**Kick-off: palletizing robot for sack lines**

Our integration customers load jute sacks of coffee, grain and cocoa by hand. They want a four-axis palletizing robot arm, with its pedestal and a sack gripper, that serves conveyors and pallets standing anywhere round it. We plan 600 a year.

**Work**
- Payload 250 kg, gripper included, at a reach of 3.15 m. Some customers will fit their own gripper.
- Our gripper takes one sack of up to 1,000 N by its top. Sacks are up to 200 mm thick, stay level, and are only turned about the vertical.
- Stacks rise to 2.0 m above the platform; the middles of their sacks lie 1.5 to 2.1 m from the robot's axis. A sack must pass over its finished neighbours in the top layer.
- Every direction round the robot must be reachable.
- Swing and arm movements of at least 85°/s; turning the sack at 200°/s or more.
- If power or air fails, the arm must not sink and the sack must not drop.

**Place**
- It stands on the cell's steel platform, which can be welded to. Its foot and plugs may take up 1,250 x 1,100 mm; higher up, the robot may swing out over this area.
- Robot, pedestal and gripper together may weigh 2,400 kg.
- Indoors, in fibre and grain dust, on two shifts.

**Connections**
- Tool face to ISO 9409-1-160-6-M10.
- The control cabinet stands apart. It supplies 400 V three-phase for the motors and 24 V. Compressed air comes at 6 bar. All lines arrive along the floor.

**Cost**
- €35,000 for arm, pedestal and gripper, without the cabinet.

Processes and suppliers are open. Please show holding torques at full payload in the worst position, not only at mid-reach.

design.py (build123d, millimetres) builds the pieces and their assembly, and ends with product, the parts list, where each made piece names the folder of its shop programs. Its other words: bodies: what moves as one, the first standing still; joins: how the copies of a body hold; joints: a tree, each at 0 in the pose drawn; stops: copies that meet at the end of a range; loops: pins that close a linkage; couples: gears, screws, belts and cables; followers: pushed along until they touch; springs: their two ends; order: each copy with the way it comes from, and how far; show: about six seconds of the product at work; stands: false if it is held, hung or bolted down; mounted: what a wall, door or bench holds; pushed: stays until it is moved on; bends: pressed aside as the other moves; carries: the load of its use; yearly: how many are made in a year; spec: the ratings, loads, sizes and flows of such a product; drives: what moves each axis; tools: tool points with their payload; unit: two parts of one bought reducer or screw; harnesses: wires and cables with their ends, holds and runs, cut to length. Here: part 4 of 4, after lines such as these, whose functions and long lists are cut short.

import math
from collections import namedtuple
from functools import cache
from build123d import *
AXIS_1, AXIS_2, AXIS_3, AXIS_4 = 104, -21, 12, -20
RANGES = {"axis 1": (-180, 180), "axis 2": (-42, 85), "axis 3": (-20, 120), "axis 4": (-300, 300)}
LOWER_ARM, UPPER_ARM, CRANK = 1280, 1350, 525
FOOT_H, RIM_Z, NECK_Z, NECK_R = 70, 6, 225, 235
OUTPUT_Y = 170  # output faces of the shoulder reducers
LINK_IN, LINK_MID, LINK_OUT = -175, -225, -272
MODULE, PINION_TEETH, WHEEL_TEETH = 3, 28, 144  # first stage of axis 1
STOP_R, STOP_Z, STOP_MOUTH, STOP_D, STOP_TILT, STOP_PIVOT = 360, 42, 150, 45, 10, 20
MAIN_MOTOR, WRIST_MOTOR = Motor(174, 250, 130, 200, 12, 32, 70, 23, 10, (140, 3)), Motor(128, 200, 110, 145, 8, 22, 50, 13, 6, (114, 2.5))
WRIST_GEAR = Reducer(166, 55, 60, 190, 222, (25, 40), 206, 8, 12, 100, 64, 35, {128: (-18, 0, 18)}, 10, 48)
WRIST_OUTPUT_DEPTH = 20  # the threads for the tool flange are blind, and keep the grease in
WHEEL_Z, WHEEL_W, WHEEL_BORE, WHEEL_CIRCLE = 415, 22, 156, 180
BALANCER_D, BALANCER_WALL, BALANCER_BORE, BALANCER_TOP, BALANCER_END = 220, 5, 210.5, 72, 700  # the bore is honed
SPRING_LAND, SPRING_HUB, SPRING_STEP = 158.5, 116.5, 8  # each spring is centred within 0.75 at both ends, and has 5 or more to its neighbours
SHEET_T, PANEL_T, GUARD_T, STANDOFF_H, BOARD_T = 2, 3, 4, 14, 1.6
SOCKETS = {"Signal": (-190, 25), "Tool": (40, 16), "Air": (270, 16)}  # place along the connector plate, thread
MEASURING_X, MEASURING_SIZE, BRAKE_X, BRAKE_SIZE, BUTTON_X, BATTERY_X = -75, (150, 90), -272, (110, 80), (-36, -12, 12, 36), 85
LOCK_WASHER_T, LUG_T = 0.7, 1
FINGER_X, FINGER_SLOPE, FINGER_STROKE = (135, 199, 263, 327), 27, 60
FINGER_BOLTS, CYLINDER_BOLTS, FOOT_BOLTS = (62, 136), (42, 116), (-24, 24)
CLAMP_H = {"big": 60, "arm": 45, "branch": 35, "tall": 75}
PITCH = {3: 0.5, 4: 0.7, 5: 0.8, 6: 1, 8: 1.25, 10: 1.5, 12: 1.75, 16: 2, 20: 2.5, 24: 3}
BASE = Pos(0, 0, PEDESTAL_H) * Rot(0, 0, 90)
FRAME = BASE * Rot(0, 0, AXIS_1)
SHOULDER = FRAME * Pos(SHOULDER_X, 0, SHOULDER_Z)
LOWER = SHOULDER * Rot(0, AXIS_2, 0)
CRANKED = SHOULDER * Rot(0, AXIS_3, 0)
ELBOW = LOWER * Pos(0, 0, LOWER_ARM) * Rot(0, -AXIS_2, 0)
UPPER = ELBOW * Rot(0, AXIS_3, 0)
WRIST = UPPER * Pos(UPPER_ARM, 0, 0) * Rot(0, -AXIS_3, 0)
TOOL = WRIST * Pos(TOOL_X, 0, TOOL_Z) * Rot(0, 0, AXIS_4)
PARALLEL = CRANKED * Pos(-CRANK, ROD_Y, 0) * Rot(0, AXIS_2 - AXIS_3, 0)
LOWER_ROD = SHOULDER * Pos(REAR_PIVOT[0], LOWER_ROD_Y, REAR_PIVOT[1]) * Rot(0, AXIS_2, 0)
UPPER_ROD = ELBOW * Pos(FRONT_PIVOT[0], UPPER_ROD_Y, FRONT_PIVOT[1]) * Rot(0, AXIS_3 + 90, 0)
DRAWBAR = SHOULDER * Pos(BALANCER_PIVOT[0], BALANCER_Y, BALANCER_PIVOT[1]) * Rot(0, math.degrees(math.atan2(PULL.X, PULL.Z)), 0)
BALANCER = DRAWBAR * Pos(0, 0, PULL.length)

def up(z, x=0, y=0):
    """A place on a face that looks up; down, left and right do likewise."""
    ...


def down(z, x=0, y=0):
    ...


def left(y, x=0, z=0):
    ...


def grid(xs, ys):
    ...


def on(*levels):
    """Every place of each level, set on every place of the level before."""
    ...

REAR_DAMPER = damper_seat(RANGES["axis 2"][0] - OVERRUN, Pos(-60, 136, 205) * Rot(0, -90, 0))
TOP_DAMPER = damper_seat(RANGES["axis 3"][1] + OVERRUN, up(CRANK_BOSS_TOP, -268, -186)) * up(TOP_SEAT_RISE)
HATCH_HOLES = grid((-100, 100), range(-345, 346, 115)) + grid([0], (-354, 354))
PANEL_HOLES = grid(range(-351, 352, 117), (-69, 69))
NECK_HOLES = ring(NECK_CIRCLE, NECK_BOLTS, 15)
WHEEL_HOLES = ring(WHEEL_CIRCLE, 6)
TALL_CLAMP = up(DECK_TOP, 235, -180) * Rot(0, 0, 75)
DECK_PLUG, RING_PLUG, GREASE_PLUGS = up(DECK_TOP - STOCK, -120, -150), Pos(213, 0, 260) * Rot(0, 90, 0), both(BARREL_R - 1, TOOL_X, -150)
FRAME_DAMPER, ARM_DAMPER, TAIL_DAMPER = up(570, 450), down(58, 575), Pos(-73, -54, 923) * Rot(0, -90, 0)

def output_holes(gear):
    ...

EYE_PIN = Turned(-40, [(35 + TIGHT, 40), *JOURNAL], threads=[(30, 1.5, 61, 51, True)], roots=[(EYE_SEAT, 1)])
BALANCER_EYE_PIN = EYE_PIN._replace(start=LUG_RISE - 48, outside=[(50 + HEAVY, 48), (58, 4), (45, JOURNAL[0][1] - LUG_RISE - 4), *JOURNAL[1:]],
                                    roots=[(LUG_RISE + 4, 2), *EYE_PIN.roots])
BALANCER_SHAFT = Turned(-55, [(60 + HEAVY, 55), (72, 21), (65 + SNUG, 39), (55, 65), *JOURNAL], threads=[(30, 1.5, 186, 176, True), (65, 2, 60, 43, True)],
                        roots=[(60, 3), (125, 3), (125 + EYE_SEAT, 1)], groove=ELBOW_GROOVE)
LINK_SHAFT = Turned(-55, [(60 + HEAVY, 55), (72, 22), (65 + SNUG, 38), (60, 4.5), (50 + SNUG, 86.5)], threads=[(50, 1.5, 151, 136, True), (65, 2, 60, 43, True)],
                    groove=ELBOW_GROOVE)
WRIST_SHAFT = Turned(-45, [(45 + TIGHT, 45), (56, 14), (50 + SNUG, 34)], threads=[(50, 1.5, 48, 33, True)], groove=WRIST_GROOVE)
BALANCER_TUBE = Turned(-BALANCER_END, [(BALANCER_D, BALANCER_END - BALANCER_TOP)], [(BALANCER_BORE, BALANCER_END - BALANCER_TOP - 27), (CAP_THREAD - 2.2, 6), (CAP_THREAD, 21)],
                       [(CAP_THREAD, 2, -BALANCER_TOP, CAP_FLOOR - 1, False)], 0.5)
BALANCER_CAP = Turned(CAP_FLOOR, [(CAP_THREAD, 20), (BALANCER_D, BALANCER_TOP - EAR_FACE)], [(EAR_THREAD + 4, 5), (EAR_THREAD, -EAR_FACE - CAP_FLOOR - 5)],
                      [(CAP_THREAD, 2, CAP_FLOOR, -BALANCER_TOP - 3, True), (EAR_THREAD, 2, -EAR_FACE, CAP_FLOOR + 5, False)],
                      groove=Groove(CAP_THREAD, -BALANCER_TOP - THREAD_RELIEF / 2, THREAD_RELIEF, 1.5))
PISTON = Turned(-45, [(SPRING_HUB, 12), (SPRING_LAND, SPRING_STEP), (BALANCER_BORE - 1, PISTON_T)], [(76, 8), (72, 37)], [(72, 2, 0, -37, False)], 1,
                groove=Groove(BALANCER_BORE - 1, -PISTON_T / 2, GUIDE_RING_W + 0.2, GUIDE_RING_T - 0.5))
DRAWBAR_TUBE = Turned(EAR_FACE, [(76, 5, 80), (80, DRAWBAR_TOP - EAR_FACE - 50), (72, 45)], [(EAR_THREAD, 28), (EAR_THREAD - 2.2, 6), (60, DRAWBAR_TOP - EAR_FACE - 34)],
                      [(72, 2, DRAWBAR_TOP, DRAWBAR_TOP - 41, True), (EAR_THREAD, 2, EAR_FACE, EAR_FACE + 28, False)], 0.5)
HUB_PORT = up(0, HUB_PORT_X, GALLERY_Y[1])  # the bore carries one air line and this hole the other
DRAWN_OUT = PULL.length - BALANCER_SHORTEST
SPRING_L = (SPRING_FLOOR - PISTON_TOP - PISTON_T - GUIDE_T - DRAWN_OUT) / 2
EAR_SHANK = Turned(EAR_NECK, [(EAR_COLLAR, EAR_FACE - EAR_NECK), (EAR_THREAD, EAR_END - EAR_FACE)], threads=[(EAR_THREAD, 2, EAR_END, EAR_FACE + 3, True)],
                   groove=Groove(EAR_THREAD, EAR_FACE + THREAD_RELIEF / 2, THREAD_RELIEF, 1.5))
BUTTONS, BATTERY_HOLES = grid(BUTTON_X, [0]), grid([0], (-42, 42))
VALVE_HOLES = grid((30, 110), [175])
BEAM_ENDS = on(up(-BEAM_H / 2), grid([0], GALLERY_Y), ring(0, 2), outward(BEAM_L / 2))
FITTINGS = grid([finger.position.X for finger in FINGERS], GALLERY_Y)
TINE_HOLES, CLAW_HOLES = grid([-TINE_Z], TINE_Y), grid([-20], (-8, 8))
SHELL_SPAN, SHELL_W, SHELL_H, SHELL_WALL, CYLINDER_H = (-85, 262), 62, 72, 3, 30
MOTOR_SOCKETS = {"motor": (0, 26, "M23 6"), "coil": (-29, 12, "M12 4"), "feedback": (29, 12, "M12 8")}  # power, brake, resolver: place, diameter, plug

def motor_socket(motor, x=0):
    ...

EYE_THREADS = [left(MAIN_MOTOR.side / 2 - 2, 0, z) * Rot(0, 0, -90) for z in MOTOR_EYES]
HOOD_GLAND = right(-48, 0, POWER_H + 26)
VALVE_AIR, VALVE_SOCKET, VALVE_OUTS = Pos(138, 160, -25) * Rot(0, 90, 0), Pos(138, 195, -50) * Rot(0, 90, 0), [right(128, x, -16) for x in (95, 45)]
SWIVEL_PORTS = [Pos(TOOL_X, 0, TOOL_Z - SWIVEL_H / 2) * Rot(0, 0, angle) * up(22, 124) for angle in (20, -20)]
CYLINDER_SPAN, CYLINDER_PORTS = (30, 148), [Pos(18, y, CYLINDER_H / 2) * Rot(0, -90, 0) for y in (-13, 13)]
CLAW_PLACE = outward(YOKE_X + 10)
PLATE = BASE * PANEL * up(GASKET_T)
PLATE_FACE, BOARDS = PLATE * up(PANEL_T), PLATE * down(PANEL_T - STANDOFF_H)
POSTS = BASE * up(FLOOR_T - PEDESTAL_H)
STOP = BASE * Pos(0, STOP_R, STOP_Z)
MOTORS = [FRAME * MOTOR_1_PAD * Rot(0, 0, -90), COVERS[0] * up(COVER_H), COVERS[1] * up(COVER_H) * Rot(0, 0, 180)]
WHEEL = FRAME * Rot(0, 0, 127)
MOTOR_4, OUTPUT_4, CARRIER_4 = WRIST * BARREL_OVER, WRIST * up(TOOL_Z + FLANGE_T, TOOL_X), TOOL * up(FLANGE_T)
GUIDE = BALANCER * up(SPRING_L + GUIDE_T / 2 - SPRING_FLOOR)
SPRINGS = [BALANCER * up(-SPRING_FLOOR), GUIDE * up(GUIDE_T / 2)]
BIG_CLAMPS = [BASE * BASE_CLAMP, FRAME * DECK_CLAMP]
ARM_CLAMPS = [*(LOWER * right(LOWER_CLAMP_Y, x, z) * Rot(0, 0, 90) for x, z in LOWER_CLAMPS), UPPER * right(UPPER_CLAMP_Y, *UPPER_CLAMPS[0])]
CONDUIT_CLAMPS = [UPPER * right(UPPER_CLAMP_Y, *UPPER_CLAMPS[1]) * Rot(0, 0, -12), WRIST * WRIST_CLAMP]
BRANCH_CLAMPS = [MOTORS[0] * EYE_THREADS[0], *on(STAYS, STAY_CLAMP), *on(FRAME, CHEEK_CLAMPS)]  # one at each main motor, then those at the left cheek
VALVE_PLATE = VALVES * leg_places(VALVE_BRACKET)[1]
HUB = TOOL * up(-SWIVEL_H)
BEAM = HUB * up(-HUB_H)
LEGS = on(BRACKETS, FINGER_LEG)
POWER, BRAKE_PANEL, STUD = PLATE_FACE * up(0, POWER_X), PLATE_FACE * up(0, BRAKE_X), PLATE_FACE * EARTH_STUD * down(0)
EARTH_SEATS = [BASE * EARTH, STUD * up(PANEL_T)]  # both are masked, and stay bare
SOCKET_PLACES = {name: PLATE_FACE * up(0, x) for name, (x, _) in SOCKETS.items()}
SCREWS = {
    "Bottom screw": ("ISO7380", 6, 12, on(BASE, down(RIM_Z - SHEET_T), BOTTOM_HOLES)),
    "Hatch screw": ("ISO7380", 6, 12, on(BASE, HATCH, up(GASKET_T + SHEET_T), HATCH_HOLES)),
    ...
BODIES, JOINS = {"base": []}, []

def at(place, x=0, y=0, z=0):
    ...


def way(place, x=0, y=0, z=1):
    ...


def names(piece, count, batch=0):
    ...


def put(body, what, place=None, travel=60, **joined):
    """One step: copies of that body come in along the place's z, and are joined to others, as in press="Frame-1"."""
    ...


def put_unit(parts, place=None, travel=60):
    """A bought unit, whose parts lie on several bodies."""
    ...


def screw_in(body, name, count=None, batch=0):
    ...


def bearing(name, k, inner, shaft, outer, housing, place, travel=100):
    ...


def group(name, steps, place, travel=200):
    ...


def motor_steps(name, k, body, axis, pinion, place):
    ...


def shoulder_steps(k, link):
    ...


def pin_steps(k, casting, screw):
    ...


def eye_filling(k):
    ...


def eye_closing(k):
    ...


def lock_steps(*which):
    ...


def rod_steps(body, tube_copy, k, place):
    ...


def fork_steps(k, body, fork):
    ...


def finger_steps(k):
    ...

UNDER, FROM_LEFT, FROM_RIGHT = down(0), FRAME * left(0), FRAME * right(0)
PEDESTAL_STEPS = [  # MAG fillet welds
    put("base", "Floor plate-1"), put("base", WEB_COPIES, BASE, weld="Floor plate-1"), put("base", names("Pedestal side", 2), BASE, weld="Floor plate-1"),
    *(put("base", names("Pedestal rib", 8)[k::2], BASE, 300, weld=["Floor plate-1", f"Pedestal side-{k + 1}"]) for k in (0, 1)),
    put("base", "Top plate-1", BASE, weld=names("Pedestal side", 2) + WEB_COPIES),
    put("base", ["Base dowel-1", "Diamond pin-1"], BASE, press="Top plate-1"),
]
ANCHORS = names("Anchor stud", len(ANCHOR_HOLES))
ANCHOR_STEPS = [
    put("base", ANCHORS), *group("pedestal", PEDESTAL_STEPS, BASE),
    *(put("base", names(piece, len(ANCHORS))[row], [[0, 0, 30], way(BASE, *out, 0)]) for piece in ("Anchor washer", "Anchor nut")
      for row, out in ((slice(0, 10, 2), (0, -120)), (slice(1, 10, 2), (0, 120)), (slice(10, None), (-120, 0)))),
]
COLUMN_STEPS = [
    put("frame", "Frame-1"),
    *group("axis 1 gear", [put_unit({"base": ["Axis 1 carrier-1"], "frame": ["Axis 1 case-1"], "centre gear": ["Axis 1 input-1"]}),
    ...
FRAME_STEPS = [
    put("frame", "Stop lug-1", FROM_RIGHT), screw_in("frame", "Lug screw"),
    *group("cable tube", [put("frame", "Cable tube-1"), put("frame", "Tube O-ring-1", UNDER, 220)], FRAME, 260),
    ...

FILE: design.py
# The clamps in the arms are screwed on from outside and left open; once the harness is drawn in, they are latched through the hand hole and windows.
# Dowels and journal are pressed in while each casting lies alone on the press.
LOWER_ARM_STEPS = [
    put("lower arm", "Lower arm-1"), put("lower arm", "Output dowel-1", FROM_LEFT, press="Lower arm-1"), put("lower arm", "Tail damper-1", LOWER * TAIL_DAMPER),
    put("lower arm", "Arm clamp-1", [way(LOWER, 0, -14, 0), way(LOWER, 0, 0, -700)]), screw_in("lower arm", "Clamp screw", 1),
    put("lower arm", "Arm clamp-2", [way(LOWER, 0, -14, 0), way(LOWER, 0, 0, 500)]), screw_in("lower arm", "Clamp screw", 1, 1),
    bearing("Crank bearing", 1, "crank", "Crank journal-1", "lower arm", "Lower arm-1", FROM_RIGHT),
    *group("crank", [put("crank", "Crank-1"), put("crank", "Crank journal-1", FROM_LEFT, press="Crank-1"),
                     put("crank", "Output dowel-2", FROM_RIGHT, press="Crank-1")], FROM_RIGHT, 60),
]
UPPER_ARM_STEPS = [
    put("upper arm", "Upper arm-1"), put("upper arm", "Damper-2", UPPER * UNDER),
    put("upper arm", "Arm clamp-3", [way(UPPER, 0, -14, 0), way(UPPER, 160, 0, 0), way(UPPER, 0, -200, 0)]), screw_in("upper arm", "Clamp screw", 1, 2),
    put("upper arm", "Conduit clamp-1", [way(UPPER, 0, -14, 0), way(UPPER, -400, 0, 77), way(UPPER, 0, -200, 0)]), screw_in("upper arm", "Clamp screw", 1, 3),
]
ELBOW_STEPS = [step for k, shaft, side in ((1, "Balancer shaft-1", FROM_LEFT), (2, "Link shaft-1", FROM_RIGHT)) for step in (
    put("upper arm", shaft, side, 130, press="Upper arm-1"), put("lower arm", f"Elbow seal-{k}", side, 200, press="Lower arm-1"),
    bearing("Elbow bearing", k, "upper arm", shaft, "lower arm", "Lower arm-1", side, 200),
    put("upper arm", f"Elbow grease ring-{k}", side, 170), put("upper arm", f"Elbow nut-{k}", side, 170))]
PARALLEL_ROD_STEPS = [put("parallel rod", "Parallel rod-1")] + [step for k in (1, 2) for step in (
    bearing("Rod bearing", k, ("crank", "upper arm")[k - 1], f"Rod pin-{k}", "parallel rod", "Parallel rod-1", FROM_LEFT),
    put("parallel rod", f"Bearing retainer-{k}", FROM_LEFT, press="Parallel rod-1"),
    put("parallel rod", f"Shaft seal-{2 * k - 1}", FROM_RIGHT, press="Parallel rod-1"),
    put("parallel rod", f"Shaft seal-{2 * k}", FROM_LEFT, press=f"Bearing retainer-{k}"))]
WRIST_STEPS = [
    put("wrist", "Wrist housing-1"), *pin_steps(4, "Wrist housing-1", "Tower screw-1"),
    *group("wrist reducer", [put_unit({"wrist": ["Wrist gear case-1"], "tool": ["Wrist gear carrier-1", "Wrist cycloid discs-1", *names("Wrist eccentric shaft", 3)]}),
                             put("wrist", "Wrist case O-ring-1", WRIST)], UNDER),
    put("wrist", "Grease plug-1", FROM_LEFT), put("wrist", "Grease plug-2", FROM_RIGHT),
    screw_in("wrist", "Wrist case screw"), put("tool", "Tool flange-1", UNDER), screw_in("tool", "Flange screw"),
    *motor_steps("Wrist motor", 1, "wrist", 4, "Wrist input gear-1", WRIST), put("wrist", "Clamp stud-1", FROM_LEFT), put("wrist", "Conduit clamp-2", FROM_LEFT),
    put("wrist", "Valve bracket-1", FROM_LEFT, 200), screw_in("wrist", "Bracket screw"), put("wrist", "Valve block-1", FROM_LEFT, 150), screw_in("wrist", "Valve screw"),
]
WRIST_PIVOT_STEPS = [step for k, side in ((1, FROM_LEFT), (2, FROM_RIGHT)) for step in (
    put("upper arm", f"Wrist shaft-{k}", side, 120, press="Upper arm-1"), put("wrist", f"Wrist seal-{k}", side, 80, press="Wrist housing-1"),
    *([put("upper arm", "Wrist shim-1", side, 80)] if k == 2 else []),
    bearing("Taper bearing", k + 2, "upper arm", f"Wrist shaft-{k}", "wrist", "Wrist housing-1", side), put("upper arm", f"Pivot nut-{k + 1}", side),
    put("wrist", f"End cap-{k + 1}", side, press="Wrist housing-1"))]
LINK_STEPS = [put("link", "Link-1"), *pin_steps(2, "Link-1", "Long pin screw-1"), *pin_steps(3, "Link-1", "Pin screw-2"),
              bearing("Taper bearing", 1, "upper arm", "Link shaft-1", "link", "Link-1", FROM_LEFT)]
BALANCER_STEPS = [  # closed in a guarded press
    put("balancer", "Balancer tube-1"), put("balancer", "Balancer end wall-1", BALANCER * UNDER, weld="Balancer tube-1"),
    *group("gland", [put("balancer", "Balancer gland-1"), put("balancer", "Balancer bush-1", BALANCER, press="Balancer gland-1"),
                     put("balancer", "Wiper-1", BALANCER * UNDER, press="Balancer gland-1"), put("balancer", "Grease nipple-7", BALANCER * UNDER)], BALANCER * UNDER, 80),
    screw_in("balancer", "Gland screw"), put("balancer", ["Outer spring-1", "Inner spring-1"], BALANCER, 650),
    *group("spring guide", [put("spring guide", "Spring guide-1"), put("spring guide", "Balancer bush-2", BALANCER, press="Spring guide-1")], BALANCER, 420),
    put("spring guide", ["Outer spring-2", "Inner spring-2"], BALANCER, 380),
    *group("drawbar", [put("drawbar", "Drawbar-1"), put("drawbar", "Piston-1", BALANCER), put("drawbar", "Guide ring-1") | {"in_place": "wound"}], BALANCER, 950),
    put("drawbar", "Balancer ear-1", DRAWBAR * UNDER), put("balancer", "Balancer cap-1", BALANCER), put("balancer", "Balancer ear-2", BALANCER),
    *eye_filling(5), *eye_filling(6),
]
SPACERS = names("Gasket spacer", len(HATCH_HOLES + PANEL_HOLES))
PANEL_STEPS = [
    put("base", "Connector plate-1"), put("base", names("Standoff", 8), PLATE, 20, press="Connector plate-1"),
    *(step for name in SOCKETS for step in (put("base", f"{name} socket-1", PLATE), put("base", f"{name} socket nut-1", BOARDS))),
    put("base", ["Power socket-1", "Power insert-1"], PLATE), screw_in("base", "Power screw"),
    put("base", "Earth stud-1", PLATE, 20, press="Connector plate-1"), put("base", "Earth washer-2", BOARDS), put("base", "Earth nut-1", BOARDS),
    put("base", "Measurement board-1", BOARDS),
    *group("brake panel", [put("base", "Brake board-1"), put("base", names("Brake button", 4), PLATE, solder="Brake board-1")], BOARDS, 40),
    screw_in("base", "Board screw"), put("base", "Battery-1", BOARDS), screw_in("base", "Battery screw"),
    put("base", names("Button nut", 4), PLATE), put("base", "Button guard-1", PLATE), screw_in("base", "Button guard screw"),
]
GRIPPER_STEPS = [
    put("tool", "Gripper beam-1"), *(put("tool", f"Gallery plug-{k + 1}", BEAM * end) for k, end in enumerate(BEAM_ENDS)),
    *(step for k in range(1, 9) for step in finger_steps(k)),
    *(step for k in range(8) for step in (put("tool", f"Finger cover-{k + 1}", LEGS[k], 100), screw_in("tool", "Finger screw", 2, k))),
]
# The robot is built on a stand that leaves the base open below. The harness goes in after the connector plate, and its loop is dressed from there
# before the brush and the bottom plate close it in. On site, the loop is reached through the pedestal's front and the service cover.
ROBOT_STEPS = [
    *COLUMN_STEPS, *FRAME_STEPS,
    *group("lower arm", LOWER_ARM_STEPS, FRAME, 600), *shoulder_steps(1, "lower arm"), *shoulder_steps(2, "crank"),
    put("frame", "Cheek damper-1", FRAME * REAR_DAMPER, 20), put("frame", "Cheek damper-2", FRAME * TOP_DAMPER, 20),
    *group("upper arm", UPPER_ARM_STEPS, LOWER, 300), *ELBOW_STEPS, *lock_steps(1, 2),
    *group("parallel rod", PARALLEL_ROD_STEPS, CRANKED * Rot(0, -90, 0)), *fork_steps(1, "crank", "Crank-1"), *fork_steps(2, "upper arm", "Upper arm-1"),
    *group("wrist", WRIST_STEPS, WRIST * Rot(0, 90, 0)), *WRIST_PIVOT_STEPS, *lock_steps(3, 4),
    *rod_steps("upper rod", "Upper rod-1", 3, UPPER_ROD), *eye_closing(4), put("upper arm", "Link grease ring-1", FROM_RIGHT, 100),
    *group("link", LINK_STEPS, FROM_RIGHT, 120), bearing("Taper bearing", 2, "upper arm", "Link shaft-1", "link", "Link-1", FROM_RIGHT),
    put("upper arm", "Pivot nut-1", FROM_RIGHT), put("link", "End cap-1", FROM_RIGHT, press="Link-1"), *eye_closing(3),
    *rod_steps("lower rod", "Lower rod-1", 1, LOWER_ROD), *eye_closing(1), *eye_closing(2),
    *group("balancer", BALANCER_STEPS, FROM_LEFT), *eye_closing(5), *eye_closing(6),  # jacked to the pins' distance; then the screws give way to plugs
    put("balancer", names("Jack plug", 2), BALANCER, 20),
    put("base", "Panel gasket-1", PLATE), put("base", SPACERS[len(HATCH_HOLES):], PLATE), *group("panel", PANEL_STEPS, PLATE, 80), screw_in("base", "Panel screw"),
    put("frame", "Dust brush-1", UNDER, 30, press="Cable tube-1"),  # split, and closed round the harness
    *group("bottom", [put("base", "Bottom plate-1"), put("base", names("Service stud", 6), BASE, press="Bottom plate-1")], UNDER), screw_in("base", "Bottom screw"),
    *group("service cover", [put("base", "Service cover-1"), put("base", "Cover inlay-1", BASE, weld="Service cover-1")], UNDER),  # spot welds
    put("base", names("Service nut", 6), UNDER),
    put("base", "Hatch gasket-1", BASE, 20), put("base", SPACERS[:len(HATCH_HOLES)], BASE, 20), put("base", "Hatch cover-1", BASE, 20), screw_in("base", "Hatch screw"),
]
ORDER = [
    *ANCHOR_STEPS, *group("robot", ROBOT_STEPS, BASE),
    *(put("base", names(piece, 4, k), [[0, 0, lift], way(BASE, 0, out, 0)])
      for piece, lift in (("Base washer", 20), ("Base bolt", 110)) for k, out in enumerate((250, -250))),
    put_unit({"tool": ["Swivel rotor-1"], "wrist": ["Swivel ring-1"]}, UNDER, 140), screw_in("wrist", "Stay screw"),
    *group("hub", [put("tool", "Gripper hub-1"), put("tool", ["Swivel O-ring-1", "Port O-ring-1"], HUB), put("tool", ["Beam O-ring-1", "Port O-ring-2"], UNDER)], UNDER),
    screw_in("tool", "Hub screw"), *group("gripper", GRIPPER_STEPS, UNDER), screw_in("tool", "Beam screw"),
    put("base", "Power plug-1", PLATE, snap="Power socket-1"),  # the socket's locking levers go over the hood's pegs
    put("base", "Cable guard-1", BASE * Rot(0, -90, 0), 260), screw_in("base", "Guard screw", 2), screw_in("base", "Guard screw", 2, 1),
]

# ================================================================ pieces
WHITE, BLUE, GREY = "#e9e7e2 paint", "#173f96 paint", "#a9a9a6 paint"
IRON, S235, S355, ALLOY, DC01 = "ductile iron", "mild steel S235", "structural steel S355", "alloy steel 42CrMo4", "steel DC01"


def made(material, finish, *pieces):
    return {name: {"folder": name.lower().replace(" ", "_"), "material": material, "finish": finish} for name in pieces}


def bought(name, finish, grams, **more):
    """The parts of one bought article, with the grams of each."""
    return {piece: {"bought": name, "finish": finish, "grams": g, **more} for piece, g in grams.items()}


def thread(d, z0, z1, male, pitch=None, places=Location()):
    return [{"male": male, "d": d, "pitch": pitch or PITCH[d], "from": at(place, z=z0), "to": at(place, z=z1)} for place in on(places)]


PIECES = {
    **made(S235, BLUE, "Floor plate", "Pedestal web", "Pedestal front web", "Pedestal side", "Pedestal rib", "Top plate"),
    **made(IRON, WHITE, "Base", "Frame", "Lower arm", "Crank", "Upper arm", "Parallel rod", "Link", "Wrist housing"),
    **made(DC01, WHITE, "Bottom plate", "Service cover", "Cover inlay", "Connector plate"), **made(S355, WHITE, "Cable guard", "Valve bracket"), **made(DC01, GREY, "Hatch cover"),
    **made("foam", "black rubber", "Hatch gasket", "Panel gasket"), **made("FR4", "green", "Measurement board", "Brake board"),
    **made("case-hardening steel 16MnCr5", "steel", "Centre gear", "Pinion"),
    **made(ALLOY, "steel", "Crank journal", "Balancer shaft", "Link shaft", "Wrist shaft", "Eye pin", "Balancer pin"),
    **made(S235, WHITE, "Button guard", "Cable stay"), **made(DC01, "blackened steel", "Zero mark"),
    **made(ALLOY, WHITE, "Stop pin", "Rod pin", "Rod sleeve", "Tower washer", "Balancer ear"), **made("steel C45", "blackened steel", "Tool flange"),
    **made(S355, WHITE, "Stop lug", "Lower rod", "Upper rod", "Eye", "Balancer tube", "Balancer cap", "Balancer end wall", "Balancer gland"),
    **made(S355, "chrome", "Drawbar"), **made(S355, "steel", "Bearing retainer"), **made(IRON, "cast iron", "Piston", "Spring guide"),
    **made(S355, "zinc steel", "Finger bracket"), **made("spring steel", "blackened steel", "Outer spring", "Inner spring"),
    **made("aluminium A356", WHITE, "Gear cover"), **made("aluminium 6061-T6", "#1b3384 paint", "Gripper hub"),
    **made("aluminium 6063-T6", "aluminium", "Gripper beam", "Stripper", "Claw"), **made("stainless steel 420", "stainless steel", "Tine"),
    **made("ABS", "#1d1d1f plastic", "Finger cover"), **made("aluminium 6061-T6", "aluminium", "Cable tube"),
    **{name: {"bought": f"{standard} M{d}x{length}"} for name, (standard, d, length, _) in SCREWS.items()},
    **{name: {"bought": size} for name, size in {"Anchor nut": "ISO4032 M20", "Anchor washer": "ISO7089 M20", "Base bolt": "ISO4017 M24x100", "Base washer": "ISO7089 M24",
                                                 "Base dowel": "ISO2338 16x32", "Earth stud": "STUD M6x16", "Earth nut": "ISO4032 M6", "Clamp stud": "ROD M8x20",
                                                 "Standoff": "STANDOFF M3x14", "Cover washer": "ISO7089 M10", "Service stud": "STUD M6x12", "Service nut": "ISO4032 M6"}.items()},
    **bought("AC servo motor 400 V 5.2 kW, 33 N m rated, 82 N m peak, 3200 rpm at most, 16.5 A, with 24 V brake of 45 N m, resolver and thermistor", WHITE,
             {"Motor stator": 15500, "Motor rotor": 5600, "Motor brake": 2400, "Motor resolver": 250, "Motor cap": 1100}),
    **bought("AC servo motor 400 V 2 kW, 6.4 N m rated, 19 N m peak, 4.5 A, with 24 V brake of 9 N m, resolver and thermistor", WHITE,
             {"Wrist motor stator": 6600, "Wrist motor rotor": 2500, "Wrist motor brake": 1100, "Wrist motor resolver": 250, "Wrist motor cap": 600}),
    **bought("hollow cycloidal reducer 37:1, 4900 N m, bore 140, with main bearings and oil seal", WHITE, {"Axis 1 carrier": 98000, "Axis 1 case": 50000, "Axis 1 input": 10000}),
    **bought("cycloidal reducer 192:1, 5400 N m, flange 370, with main bearings and oil seal", "steel",
             {"Gear case": 17500, "Gear carrier": 26000, "Cycloid discs": 13500, "Eccentric shaft": 2500, "Input gear": 550}),
    **bought("cycloidal reducer 81:1, 784 N m, flange 222, with main bearings and oil seal", "steel",
             {"Wrist gear case": 3500, "Wrist gear carrier": 5500, "Wrist cycloid discs": 2400, "Wrist eccentric shaft": 400, "Wrist input gear": 250}),
    **bought("ball bearing 6020-2RS C4", "steel", {"Crank bearing inner": 700, "Crank bearing outer": 550}),
    **bought("taper roller bearing 32013", "steel", {"Elbow bearing inner": 400, "Elbow bearing outer": 230}),
    **bought("taper roller bearing 32010", "steel", {"Taper bearing inner": 240, "Taper bearing outer": 130}),
    **bought("spherical roller bearing 22208", "steel", {"Rod bearing inner": 320, "Rod bearing outer": 210}),
    **bought("spherical roller bearing 22206", "steel", {"Eye bearing inner": 170, "Eye bearing outer": 120}),
    **bought("circlip DIN 472 62x2", "blackened steel", {"Eye circlip": 11}, material="spring steel", flexible=True),
    **bought("self-locking bearing nut, size KM13", "steel", {"Elbow nut": 200}, threads=thread(65, 0, 12, False, 2)),
    **bought("self-locking bearing nut, size KM10", "steel", {"Pivot nut": 140}, threads=thread(50, 0, 11, False, 1.5)),
    **bought("self-locking bearing nut, size KM6", WHITE, {"Eye nut": 43}, threads=thread(30, 0, 7, False, 1.5)),
    **bought("support washer 30x38x3, hardened", "steel", {"Support washer": 10}), **bought("end washer 8.4x40x3", "steel", {"Pinion washer": 28}),
    **{piece: {"bought": size, "finish": "black rubber", "material": "rubber NBR"} for piece, size in {
        "Tube seal": "shaft seal 135x160x12", "Elbow seal": "shaft seal 72x90x10", "Wrist seal": "shaft seal 56x72x8", "Shaft seal": "shaft seal 50x72x8", "Eye seal": "shaft seal 45x62x7",
        "Cover O-ring": "O-ring 368.6x3.55", "Swivel O-ring": "O-ring 96x2", "Beam O-ring": "O-ring 72x2", "Port O-ring": "O-ring 8x2", "Motor O-ring": "O-ring 140x3",
        "Wrist motor O-ring": "O-ring 114x2.5", "Output O-ring": "O-ring 262x3", "Spigot O-ring": "O-ring 90x3", "Deck O-ring": "O-ring 468x3",
        "Case O-ring": "O-ring 324x2.65", "Wrist case O-ring": "O-ring 186x2.65", "Tube O-ring": "O-ring 132x2.65", "Wiper": "metal-cased rod wiper 80x90x7"}.items()},
    **bought("sealing end cap 80x9", WHITE, {"End cap": 45}), **bought("spacer ring 6.4x10x2", "zinc steel", {"Gasket spacer": 1}),
    **bought("sheet-steel grease ring for 32013", WHITE, {"Elbow grease ring": 18}), **bought("sheet-steel grease ring for 32010", WHITE, {"Link grease ring": 12}),
    **bought("sealing end cap 62x8", WHITE, {"Eye cap": 40}), **bought("thick washer DIN 6340 13x35x5", WHITE, {"Pin washer": 32}),
    **bought("shim ring DIN 988 50x62x1", "steel", {"Wrist shim": 8}), **bought("serrated lock washer DIN 6798 A6.4", "zinc steel", {"Earth washer": 0.4}),
    **bought("hardened and ground diamond dowel pin 16x32", "steel", {"Diamond pin": 42}),
    **bought("dog-point set screw ISO 4028 M12x35", "blackened steel", {"Lock screw": 23}, threads=thread(12, 35, 6, True)),
    **bought("grease nipple DIN 71412 M6", "zinc steel", {"Grease nipple": 3}, threads=thread(6, 0, -5, True)),
    **bought("weld stud M20x45", "zinc steel", {"Anchor stud": 95}, threads=thread(20, 10, 45, True)),
    **bought("taper plug DIN 906 M10x1", WHITE, {"Grease plug": 4, "Gallery plug": 4}, threads=thread(10, 0, -8, True, 1)),
    **bought("hardened dowel pin ISO 8735 20x100, with pulling thread", "steel", {"Stop pivot": 235}),
    **bought("hardened dowel pin ISO 8735 20x40, with pulling thread", "steel", {"Output dowel": 88}),
    **bought("polyurethane pad 36x20x17", "black rubber", {"Stop pad": 15}, material="TPU"),
    **bought("polyurethane buffer 80x110x55 with sunk M10 screw", "black rubber", {"Damper": 620}, threads=thread(10, 0, -14, True)),
    **bought("polyurethane buffer 54x54x65 with sunk M10 screw", "black rubber", {"Tail damper": 240, "Cheek damper": 240}, threads=thread(10, 0, -14, True)),
    **bought("magnetic oil drain plug M20x1.5 with seal", "blackened steel", {"Drain plug": 75}, threads=thread(20, 0, -12, True, 1.5)),
    **bought("oil fill plug M20x1.5 with seal", WHITE, {"Fill plug": 75}, threads=thread(20, 0, -12, True, 1.5)),
    **bought("breather plug M12 with sintered filter", WHITE, {"Jack plug": 18}, threads=thread(12, 0, -10, True)),
    **bought("push-in fitting M5 for hose 4", "brass", {"Air fitting": 5}, threads=thread(5, 0, -5, True)),
    **bought("hinged rubber-lined cable clamp 34 on M8 stud", "black plastic", {"Trunk clamp": 90}, threads=thread(8, 0, -9, True)),
    **bought("hinged rubber-lined cable clamp 18 with snap latch, on M8 tapped post", "zinc steel", {"Arm clamp": 60}, threads=thread(8, 0, 14, False)),
    **bought("hinged rubber-lined cable clamp 18 with snap latch, 35 high on M8 stud", "zinc steel", {"Branch clamp": 55}, threads=thread(8, 0, -9, True)),
    **bought("hinged rubber-lined cable clamp 18 with snap latch, 75 high on M8 stud", "zinc steel", {"Tall clamp": 115}, threads=thread(8, 0, -9, True)),
    **bought("hinged clamp for corrugated conduit 29 with snap latch, on M8 tapped post", "black plastic", {"Conduit clamp": 70}, threads=thread(8, 0, 14, False)),
    **bought("split brush grommet 120, push-in", "black plastic", {"Dust brush": 110}),
    **bought("bronze bush 80x90x50 with graphite plugs and grease grooves", "bronze", {"Balancer bush": 580}, material="phosphor bronze"),
    **bought("piston guide tape 15x1.5, bronze-filled PTFE, cut from the roll", "brown plastic", {"Guide ring": 45}, material="PTFE", flexible=True),
    **bought("sealed push button 12 mm, 24 V 3 A", "black plastic", {"Brake button": 4}, threads=thread(12, 4, -PANEL_T, True, 0.75)),
    **bought("sealing panel nut M12x0.75", "brass", {"Button nut": 1.4}, threads=thread(12, 0, 3, False, 0.75)),
    **bought("heavy-duty bulkhead socket 24B with locking levers: four crimp modules 4 x 40 A 830 V, one 6 x 16 A", "aluminium", {"Power socket": 210, "Power insert": 190}),
    **bought("heavy-duty hood plug 24B with the mating modules and an EMC gland M32", "aluminium", {"Power plug": 480}),
    **bought("lithium battery pack 7.2 V 2.6 Ah with fuse and blocking diode, in flanged holder", "black plastic", {"Battery": 80},
             threads=thread(4, 0, 10, False, places=BATTERY_HOLES)),
    **bought("solenoid valve block 24 V 2 W, 5/2 bistable, with non-return valve, regulator and pressure switch", "#b9a58c paint", {"Valve block": 1400},
             threads=thread(6, 0, -14, False, places=VALVE_HOLES)),
    **bought("two-way air swivel for ISO 9409-1-160, with torque stay", "#2a2c33 paint", {"Swivel rotor": 1800, "Swivel ring": 900}),
    **bought("guided twin-rod pneumatic cylinder 16 x 60, double acting", "aluminium", {"Finger cylinder": 360, "Finger rod": 120}),
}
for name, kind in zip(SOCKETS, ("M23 signal feed-through socket", "M12 feed-through socket", "bulkhead push-in fitting for hose 8")):
    d = SOCKETS[name][1]
    PIECES |= bought(kind, "zinc steel", {f"{name} socket": d * d // 8}, threads=thread(d, 0, -22, True, 1.5))
    PIECES |= bought(f"panel nut M{d}x1.5", "brass", {f"{name} socket nut": d}, threads=thread(d, 0, 6, False, 1.5))
for name, piece in {"Eye pin": EYE_PIN, "Balancer pin": BALANCER_EYE_PIN, "Balancer shaft": BALANCER_SHAFT, "Link shaft": LINK_SHAFT, "Wrist shaft": WRIST_SHAFT,
                    "Piston": PISTON, "Drawbar": DRAWBAR_TUBE, "Balancer tube": BALANCER_TUBE, "Balancer cap": BALANCER_CAP, "Balancer ear": EAR_SHANK}.items():
    PIECES[name]["threads"] = [t for d, pitch, z0, z1, male in piece.threads for t in thread(d, z0, z1, male, pitch)]
for name, motor in {"Motor rotor": MAIN_MOTOR, "Wrist motor rotor": WRIST_MOTOR}.items():
    PIECES[name]["threads"] = thread(8, -motor.reach, 20 - motor.reach, False)  # DIN 332 centre hole
PIECES["Axis 1 carrier"]["threads"] = thread(16, NECK_Z, NECK_Z + 32, False, places=NECK_HOLES) + thread(20, 0, -16, False, 1.5, RING_PLUG)
PIECES["Motor stator"]["threads"] = thread(8, 0, -14, False, places=EYE_THREADS)
PIECES["Axis 1 input"]["threads"] = thread(8, WHEEL_Z, WHEEL_Z - 18, False, places=WHEEL_HOLES)
PIECES["Wrist gear carrier"]["threads"] = thread(10, 0, WRIST_OUTPUT_DEPTH, False, places=output_holes(WRIST_GEAR))
PIECES["Finger cylinder"]["threads"] = thread(5, CYLINDER_H, CYLINDER_H - 10, False, places=grid(FINGER_BOLTS, [0]))
PIECES["Finger rod"]["threads"] = thread(5, 0, -10, False, places=on(CLAW_PLACE, CLAW_HOLES))
for name in ("Gear case", "Gear carrier", "Wrist gear case", "Cover screw", "Motor screw", "Ring screw", "Wrist motor screw", "Wrist case screw"):
    PIECES[name]["finish"] = WHITE  # painted over with the finished robot


# ================================================================ wiring
# The cabinet, with its drives, supplies and stop circuit, stands apart; its floor cables end at the connector plate.
# 400 V, three phases: one servo drive for each motor, 16.5 A (42 A peak) on axes 1 to 3 and 4.5 A (14 A peak) on axis 4; power socket, motor cables.
# +24VB, 3 A, cabinet, fused at 4 A: the brakes. Its brake relay feeds RELEASE, each button one brake; power socket, brake board, brake cables.
# +24V, 0.4 A, cabinet: measurement board, which reads the resolvers and strings the thermistors; signal socket, resolver cables.
# VBAT, 7.2 V, battery: keeps the turn counts while the cabinet is off.
# +24VT, 0.5 A, the cabinet's I/O board: gripper valve and pressure switch; tool socket, tool cable. Air at 6 bar comes by the air socket.
# GRIP sends the tines out and LET_GO draws them back; the valve stays as it is when power fails.
# Each motor has three plugs: M23 power (630 V, 28 A), M12 for the brake, and M12 for resolver and thermistor.
# PE: a core to each motor, one to the earth screw in the base, and one to the stud on the connector plate.
# The motor cables' screens end on the plugs' shells and the power socket's frame; the floor cable's screen leads them on to the drives.
# The stop buttons and gate switches open two contactors ahead of the drives and drop RELEASE, so that the brakes close.
AXES = (1, 2, 3, 4)
MOTOR_PINS = (1, 2, 6, 3)  # U, V, W and earth in the M23 power insert, 5 + PE: its third contact leads, and is bonded to the shell
SIGNAL_NETS, BRAKE_NETS, TOOL_NETS = ["PTC0", "PTC4", "RS485_A", "GND", "+24V", "RS485_B"], ["+24VB", "0VB", "RELEASE"], ["+24VT", "LET_GO", "0VT", "PRESSURE", "GRIP"]
COLOURS = ["brown", "blue", "black", "white", "grey", "pink", "red", "violet"]


def resolver_nets(axis):
    return ["EXC", "GND", f"SIN{axis}", "REF", f"COS{axis}", "REF", f"PTC{axis - 1}", f"PTC{axis}"]


def plug(copy, kind, place, **more):
    return {"on": copy, "by": kind, "at": at(place), "out": way(place), **more}


def cores(nets, amps, first=1, other=1):
    return [[net, str(first + k), str(other + k), COLOURS[k], amps] for k, net in enumerate(nets)]


def phases(axis, pins=None):
    """U, V, W and earth, from their contacts in the power socket to these pins, or to the same numbers."""
    contacts, amps = range(4 * axis - 3, 4 * axis + 1), 16.5 if axis < 4 else 4.5
    *live, earth = [(str(a), str(b)) for a, b in zip(contacts, pins or contacts)]
    return [*([f"{phase}{axis}", *ends, colour, amps] for phase, ends, colour in zip("UVW", live, COLOURS)), ["PE", *earth, "green-yellow", 0]]


def cable(kind, start, end, inside):
    return {"kind": kind, "from": start, "to": end, "cores": inside}


def hose(d, bore, start="a", end="b"):
    return {"kind": f"PU hose {d}x{bore}", "d": d, "from": start, "to": end}


def covered(cover, *via):
    return {"via": list(via), "cover": cover} if cover else list(via)


def lead(name, after, a, b, run, cover=None, **inside):
    return {"name": name, "after": after, "ends": {"a": a, "b": b}, "runs": [covered(cover, "a", *run, "b")], **inside}


def outer_plug(name, kind):
    return plug(f"{name} socket-1", kind, SOCKET_PLACES[name] * up(20), **({} if kind == "fitting" else {"exit": [0, 0, -1]}))


def floor_lead(name, mouth, run, end, cover, inside):
    """From the connector plate down into the pedestal, and out along the floor toward the cabinet."""
    return lead(f"{name} floor cable", "Power plug-1", mouth, {"by": "open", "at": at(POSTS, *end), "out": way(BASE, 1, 0, 0)}, run, cover, cables=[inside])


def power_end(drawn, place):
    return plug("Power socket-1", "heavy-duty 24", place, drawn=drawn, amps=40, mm2=6, keyed="pins on the robot, sockets on the cable")


def motor_ends(k):
    cap, place, motor = (f"Motor cap-{k}", MOTORS[k - 1], MAIN_MOTOR) if k < 4 else ("Wrist motor cap-1", MOTOR_4, WRIST_MOTOR)
    more = {"exit": [0, 0, -1]} if k == 1 else {}
    return {f"{name} {k}": plug(cap, kind, place * motor_socket(motor, x), keyed="coded insert", **more) for name, (x, _, kind) in MOTOR_SOCKETS.items()}


RINGS = {f"{kind} clamp-{k + 1}": place * up(CLAMP_H[size])
         for kind, size, places in (("Trunk", "big", BIG_CLAMPS), ("Arm", "arm", ARM_CLAMPS), ("Conduit", "arm", CONDUIT_CLAMPS),
                                    ("Branch", "branch", BRANCH_CLAMPS), ("Tall", "tall", [FRAME * TALL_CLAMP])) for k, place in enumerate(places)}
INNER_PLUGS = {"Signal": "M23 6", "Tool": "M12 5", "Air": "fitting"}
INNER = {name: plug(f"{name} socket-1", kind, SOCKET_PLACES[name] * down(-22)) for name, kind in INNER_PLUGS.items()}
WRIST_TAIL = MOTOR_4 * motor_socket(WRIST_MOTOR) * Pos(0, 55, 130) * Rot(-75, 0, 0)
TAILS = [*names("Branch clamp", 3), "tail 4"]  # where each motor's sleeve ends and its three cables part
TRUNK_LOOP = [(-140, -50, 70), (0, -200, 45), (190, -130, 35), (210, 70, 35), (60, 190, 45), (-70, 100, 90), (-20, 10, 190), (0, 0, 290)]
ROBOT_HARNESS = {
    "name": "Robot harness", "after": "@panel",

    "ends": {
        "power": power_end("Power insert-1", POWER * down(-12)), "tool": INNER["Tool"], "air": INNER["Air"], "brake supply": {"board": "Brake board-1", "ref": "J1"},
        **{f"brake {k}": {"board": "Brake board-1", "ref": f"J{k + 1}", "keyed": "numbered sleeves"} for k in AXES},
        **{f"resolver {k}": {"board": "Measurement board-1", "ref": f"J{k + 1}", "keyed": "numbered sleeves"} for k in AXES},
        **{name: end for k in AXES for name, end in motor_ends(k).items()},
        **{name: {"on": f"Earth washer-{k + 1}", "by": "ring M6", "at": at(EARTH_SEATS[k], z=LOCK_WASHER_T), "out": out, "row": way(EARTH_SEATS[k])}
           for k, (name, out) in enumerate((("earth", way(BASE, -0.6, 0.8, 0)), ("plate earth", way(BASE, 0, 1, 0))))},
        "valve": plug("Valve block-1", "M12 5", VALVE_PLATE * VALVE_SOCKET), "valve air": plug("Valve block-1", "fitting", VALVE_PLATE * VALVE_AIR),
    },
    "holds": {**{name: {"by": name, "at": at(place), "along": way(place, 1, 0, 0)} for name, place in RINGS.items()},
              "tail 4": {"at": at(WRIST_TAIL), "along": way(WRIST_TAIL)},
              "brakes": {"at": at(BASE, -390, 200, 70), "along": way(BASE, 0.4, -0.9, 0)}},
    "runs": [
        covered("ties", "power", 380, "Trunk clamp-1"), ["tool", 265, "Trunk clamp-1"],
        ["air", 465, at(BASE, -400, -240, 60), at(BASE, -335, -80, 60), "Trunk clamp-1"],
        ["power", 240, "earth"], ["power", 160, "plate earth"],
        ["power", 655, at(BASE, -395, -110, 135), at(BASE, -395, 190, 135), "brake supply"],
        *([f"brake {k}", 200 - 15 * k, "brakes"] for k in AXES), covered("ties", "brakes", 280, "Trunk clamp-1"),
        *([f"resolver {k}", 325 - 10 * k, "Trunk clamp-1"] for k in AXES),
        # Three quarters of a turn lie slack in the base, and wind in and out with axis 1.
        covered("braid", "Trunk clamp-1", 1880, *(at(BASE, *point) for point in TRUNK_LOOP), at(FRAME, -10, 0, 440), at(FRAME, 35, 8, 540), "Trunk clamp-2"),
        covered("white sleeve", "Trunk clamp-2", 275, "Branch clamp-4", 275, at(FRAME, 255, 295, 465), "Branch clamp-6", 320, at(FRAME, 0, 315, 490), at(FRAME, -33, 235, 505), "Branch clamp-1"),
        covered("white sleeve", "Trunk clamp-2", 325, at(FRAME, 310, 60, 490), "Branch clamp-5", 460, at(FRAME, 318, 295, 460), at(FRAME, 300, 500, 465), "Branch clamp-2"),
        covered("white sleeve", "Trunk clamp-2", 260, at(FRAME, 245, -60, 540), "Tall clamp-1", 490, at(FRAME, 210, -295, 545), at(FRAME, 270, -490, 465), "Branch clamp-3"),
        *([tail, side if x else middle, f"{name} {k}"] for k, tail, (middle, side) in zip(AXES, TAILS, ((125, 140), (100, 135), (100, 135), (95, 120)))
          for name, (x, _, _) in MOTOR_SOCKETS.items()),
        covered("braid", "Trunk clamp-2", 860, at(FRAME, 280, 15, 620), at(LOWER, 10, 15, 0), at(LOWER, 45, 15, 250), "Arm clamp-1"),
        covered("braid", "Arm clamp-1", 470, "Arm clamp-2"),
        covered("braid", "Arm clamp-2", 810, at(LOWER, -15, 5, 1150), at(UPPER, 0, 0, 10), at(UPPER, 130, 0, 140), "Arm clamp-3"),
        covered("braid", "Arm clamp-3", 610, at(UPPER, 650, 0, 142), "Conduit clamp-1"),
        # The slack for the wrist pivot hangs under the arm instead of lying close to it
        covered("conduit 29", "Conduit clamp-1", 815, at(UPPER, 1120, 0, 35), at(UPPER, 1220, 0, -45), at(WRIST, -10, 70, -100), "Conduit clamp-2"),
        covered("white sleeve", "Conduit clamp-2", 270, at(WRIST, 285, 190, -70), "tail 4"),
        ["Conduit clamp-2", 480, at(WRIST, 320, 160, -60), at(WRIST, 360, 170, 140), "valve"],
        covered("sleeve", "Conduit clamp-2", 470, at(WRIST, 340, 140, -70), at(WRIST, 390, 130, 100), "valve air"),
    ],
    "wires": [["PE", "power.20", "earth.1", "4 mm2 green-yellow"], ["PE", "power.21", "plate earth.1", "4 mm2 green-yellow"]],  # the two earth terminals of the socket's frame
    "cables": [
        *(cable(f"4x{4 if k < 4 else 1} screened robot cable", "power", f"motor {k}", phases(k, MOTOR_PINS)) for k in AXES),
        *(cable("2x0.5 robot cable", f"brake {k}", f"coil {k}", cores([f"BRAKE{k}", "0VB"], 0.8)) for k in AXES),
        *(cable("8x0.14 screened robot cable", f"resolver {k}", f"feedback {k}", cores(resolver_nets(k), 0.05)) for k in AXES),
        cable("3x0.75 cable", "power", "brake supply", cores(BRAKE_NETS, 3, 17)),
        cable("5x0.34 robot cable", "tool", "valve", cores(TOOL_NETS, 0.5)), hose(8, 6, "air", "valve air"),
    ],
}
HARNESSES = [
    ROBOT_HARNESS,
    lead("Signal lead", "Measurement board-1", INNER["Signal"], {"board": "Measurement board-1", "ref": "J1"}, [130], "twisted",
         wires=[[net, f"a.{k + 1}", f"b.{k + 1}", f"AWG22 {COLOURS[k]}", 0.4] for k, net in enumerate(SIGNAL_NETS)]),
    lead("Battery lead", "Battery-1", plug("Battery-1", "lead", PLATE * down(0, BATTERY_X) * Pos(-17, -20, 30) * Rot(0, -90, 0)), {"board": "Measurement board-1", "ref": "J6"}, [120],
         wires=[["VBAT", "a.1", "b.1", "AWG24 red", 0.05], ["GND", "a.2", "b.2", "AWG24 black", 0.05]]),
    *(lead(f"Gripper hose {k + 1}", "Stay screw-1", plug("Valve block-1", "fitting", VALVE_PLATE * VALVE_OUTS[k]), plug("Swivel ring-1", "fitting", WRIST * SWIVEL_PORTS[k]),
           [380], cover, cables=[hose(12, 8)]) for k, cover in enumerate(("blue sleeve", "sleeve"))),
    *(lead(f"Finger hose {k + 1}", f"@claw {k // 2 + 1}", plug(f"Air fitting-{k + 1}", "fitting", BEAM * FITTINGS[k] * up(18)),
           plug(f"Finger cylinder-{k // 2 + 1}", "fitting", port), [104], cables=[hose(4, 2.5)]) for k, port in enumerate(on(LEGS, CYLINDER_PORTS))),
    floor_lead("Power", power_end("Power plug-1", POWER * HOOD_GLAND), [480, at(POSTS, -630, -200, 110)], (-830, -240, -6), "grey sleeve",
               cable("20x4 screened cable", "a", "b",  # the brake cores lie under a second screen of their own
                     [*(core for k in AXES for core in phases(k)), *cores(BRAKE_NETS, 3, 17, 17), ["PE", "20", "20", "green-yellow", 0]])),
    floor_lead("Signal", outer_plug("Signal", "M23 6"), [900, at(POSTS, -560, 130, 160), at(POSTS, -430, -20, 70), at(POSTS, -420, -130, 30), at(POSTS, -520, -100, 8)], (-610, -80, 6), "white sleeve",
               cable("6x0.5 screened cable", "a", "b", cores(SIGNAL_NETS, 0.4))),
    floor_lead("Tool", outer_plug("Tool", "M12 5"), [540, at(POSTS, -560, -120, 170), at(POSTS, -490, -190, 40)], (-610, -220, 5), None, cable("5x0.34 screened cable", "a", "b", cores(TOOL_NETS, 0.5))),
    floor_lead("Air", outer_plug("Air", "fitting"), [560, at(POSTS, -610, -270, 300), at(POSTS, -560, -280, 160), at(POSTS, -490, -300, 50)], (-610, -310, 6), None, hose(8, 6)),
]


# ================================================================ motion
POSE = dict(zip(RANGES, (AXIS_1, AXIS_2, AXIS_3, AXIS_4)))
ACROSS = left(0)
CLAWS = [f"claw {k}" for k in range(1, 9)]


def joint(name, carrier, moves, place, kind="hinge", **more):
    if name in RANGES:
        more["range"] = [end - POSE[name] for end in RANGES[name]]
    return {"name": name, "type": kind, "on": carrier, "moves": moves, "at": at(place), "axis": way(place), **more}


def loop(first, second, place):
    return {"between": [first, second], "at": at(place), "axis": way(place * ACROSS)}


def move(seconds, *angles, claws=None):
    targets = {name: angle - POSE[name] for name, angle in zip(POSE, angles)}
    return {"move": targets if claws is None else dict.fromkeys(CLAWS, claws), "seconds": seconds}


product = {
    "name": "Four-axis palletizing robot with sack gripper",
    "yearly": 600,
    "pieces": PIECES,
    "bodies": BODIES,
    "joins": JOINS,
    "joints": [
        joint("axis 1", "base", "frame", BASE * up(340)),
        # The controller keeps axis 3 within 70 degrees of axis 2; each range is given with the other axis where all of it is free
        # Dampers meet 1 to 3 degrees past both these limits and past both ends of axes 2 and 3; axis 4 has the controller's limits alone.
        joint("axis 2", "frame", "lower arm", SHOULDER * left(OUTPUT_Y + 40), after={"axis 3": 20 - AXIS_3}),
        joint("axis 3", "frame", "crank", SHOULDER * left(-OUTPUT_Y - 40), after={"axis 2": 50 - AXIS_2}),
        joint("elbow", "lower arm", "upper arm", ELBOW * ACROSS),
        joint("wrist pivot", "upper arm", "wrist", WRIST * ACROSS),
        joint("axis 4", "wrist", "tool", CARRIER_4 * up(20)),
        joint("crank pin", "crank", "parallel rod", PARALLEL * ACROSS),
        joint("link pivot", "upper arm", "link", ELBOW * left(LINK_MID)),
        joint("lower rod pin", "frame", "lower rod", LOWER_ROD * ACROSS),
        joint("upper rod pin", "link", "upper rod", UPPER_ROD * ACROSS),
        joint("balancer eye", "upper arm", "balancer", BALANCER * ACROSS),
        joint("drawbar", "balancer", "drawbar", BALANCER * down(-BALANCER_END), "slide", range=[-DRAWN_OUT - 1, 247 - DRAWN_OUT]),
        joint("spring guide", "balancer", "spring guide", GUIDE * UNDER, "slide", range=[(-DRAWN_OUT - 1) / 2, (247 - DRAWN_OUT) / 2]),
        joint("stop pin", "base", "stop pin", STOP * ACROSS, range=[-STOP_TILT, STOP_TILT], holds_by=["Stop pad-1", "Stop pin-1"]),
        joint("centre gear", "frame", "centre gear", WHEEL * up(360)),
        joint("rotor 1", "frame", "rotor 1", MOTORS[0]),
        joint("rotor 2", "frame", "rotor 2", MOTORS[1]),
        joint("rotor 3", "frame", "rotor 3", MOTORS[2] * UNDER),
        joint("rotor 4", "wrist", "rotor 4", MOTOR_4),
        *(joint(name, "tool", name, leg * CLAW_PLACE * UNDER, "slide", range=[0, FINGER_STROKE]) for name, leg in zip(CLAWS, LEGS)),
    ],
    "stops": [{"joint": "stop pin", "at": tilt, "between": ["Stop pin-1", "Base-1"]} for tilt in (-STOP_TILT, STOP_TILT)],
    "loops": [loop("parallel rod", "upper arm", PARALLEL * up(LOWER_ARM)), loop("lower rod", "link", LOWER_ROD * up(LOWER_ARM)),
              loop("upper rod", "wrist", UPPER_ROD * up(UPPER_ARM)), loop("drawbar", "frame", DRAWBAR)],
    "couples": [
        {"follows": "centre gear", "drive": "axis 1", "ratio": 37, "between": ["Axis 1 input-1", "Axis 1 carrier-1"], "unit": True},
        {"follows": "rotor 1", "drive": "centre gear", "ratio": -WHEEL_TEETH / PINION_TEETH, "between": ["Pinion-1", "Centre gear-1"]},
        {"follows": "rotor 2", "drive": "axis 2", "ratio": 192, "between": ["Input gear-1", "Eccentric shaft-1"], "unit": True},
        {"follows": "rotor 3", "drive": "axis 3", "ratio": 192, "between": ["Input gear-2", "Eccentric shaft-4"], "unit": True},
        {"follows": "rotor 4", "drive": "axis 4", "ratio": 81, "between": ["Wrist input gear-1", "Wrist eccentric shaft-1"], "unit": True},
        {"follows": "spring guide", "drive": "drawbar", "ratio": 0.5, "between": ["Outer spring-2", "Piston-1"]},
    ],
    "followers": [{"joint": "stop pin", "between": ["Stop pin-1", "Stop lug-1"], "pushed": True}],
    "bends": [["Stop pad-1", "Stop pin-1"], ["Stop pad-2", "Stop pin-1"]],
    "springs": [{"copy": f"{name}-{k + 1}", "from": [low, at(SPRINGS[k], z=step)], "to": [high, at(SPRINGS[k], z=SPRING_L - step)]}
                for name, step in (("Outer spring", 0), ("Inner spring", SPRING_STEP))
                for k, (low, high) in enumerate((("balancer", "spring guide"), ("spring guide", "drawbar")))],
    "drives": [
        # Motor x ratio x 0.85, or the reducer's rating where that is less.
        # With 250 kg of gripper and load, axis 3 holds 4600 N m; axis 2 would hold 8600, and the balancer leaves it 4860 at most.
        # Rated torque is the mean over a cycle; top speed is reached only for moments, in the motors' intermittent range.
        *({"joint": f"axis {k}", "by": [f"Motor stator-{k}", f"Motor rotor-{k}"], "rated": rated, "peak": peak, "speed": 95, "brake": True}
          for k, rated, peak in ((1, 4900, 12250), (2, 5380, 13380), (3, 5380, 13380))),
        {"joint": "axis 4", "by": ["Wrist motor stator-1", "Wrist motor rotor-1"], "rated": 430, "peak": 1300, "speed": 240, "brake": True},
        # At 6 bar a claw goes out with 240 N and back with 180 N. The sack's weight draws it further out, so it holds without air.
        *({"joint": name, "by": [f"Finger cylinder-{k + 1}", f"Finger rod-{k + 1}"], "rated": 180, "peak": 240, "speed": 200} for k, name in enumerate(CLAWS)),
    ],
    "tools": [{"on": "Tool flange-1", "at": at(TOOL), "payload_kg": 250}],
    "carries": [{"on": names("Tine", 24), "newtons": 1000}],
    "harnesses": HARNESSES,
    "order": ORDER,
    "show": [move(0.3, claws=FINGER_STROKE), move(1.2, 80, 30, 48, 20), move(0.3, claws=0), move(1, 70, -12, 5, 20),
             move(2, -85, -12, 5, -110), move(1.2, -85, 45, 45, -110), move(0.3, claws=FINGER_STROKE), move(1, -85, -15, 8, -110),
             move(2.2, AXIS_1, AXIS_2, AXIS_3, AXIS_4), move(0.3, claws=0)],
    "stands": False,
    "mounted": ["Floor plate-1", *ANCHORS],  # the studs are welded to the cell's steel platform
    # 1650 kg of robot, and by estimate 330 kg of pedestal and 30 kg of gripper
    "spec": {"grams": 2010000, "volts": 400, "mates": [["Tool flange-1", "PCD 160"]],
             "flows": [{"of": "air", "bar": 6, "in": at(HUB * port, z=4), "out": at(BEAM * fitting, z=-9), "bore": 2}
                       for port, fitting in zip((Location(), HUB_PORT), FITTINGS)]},
}
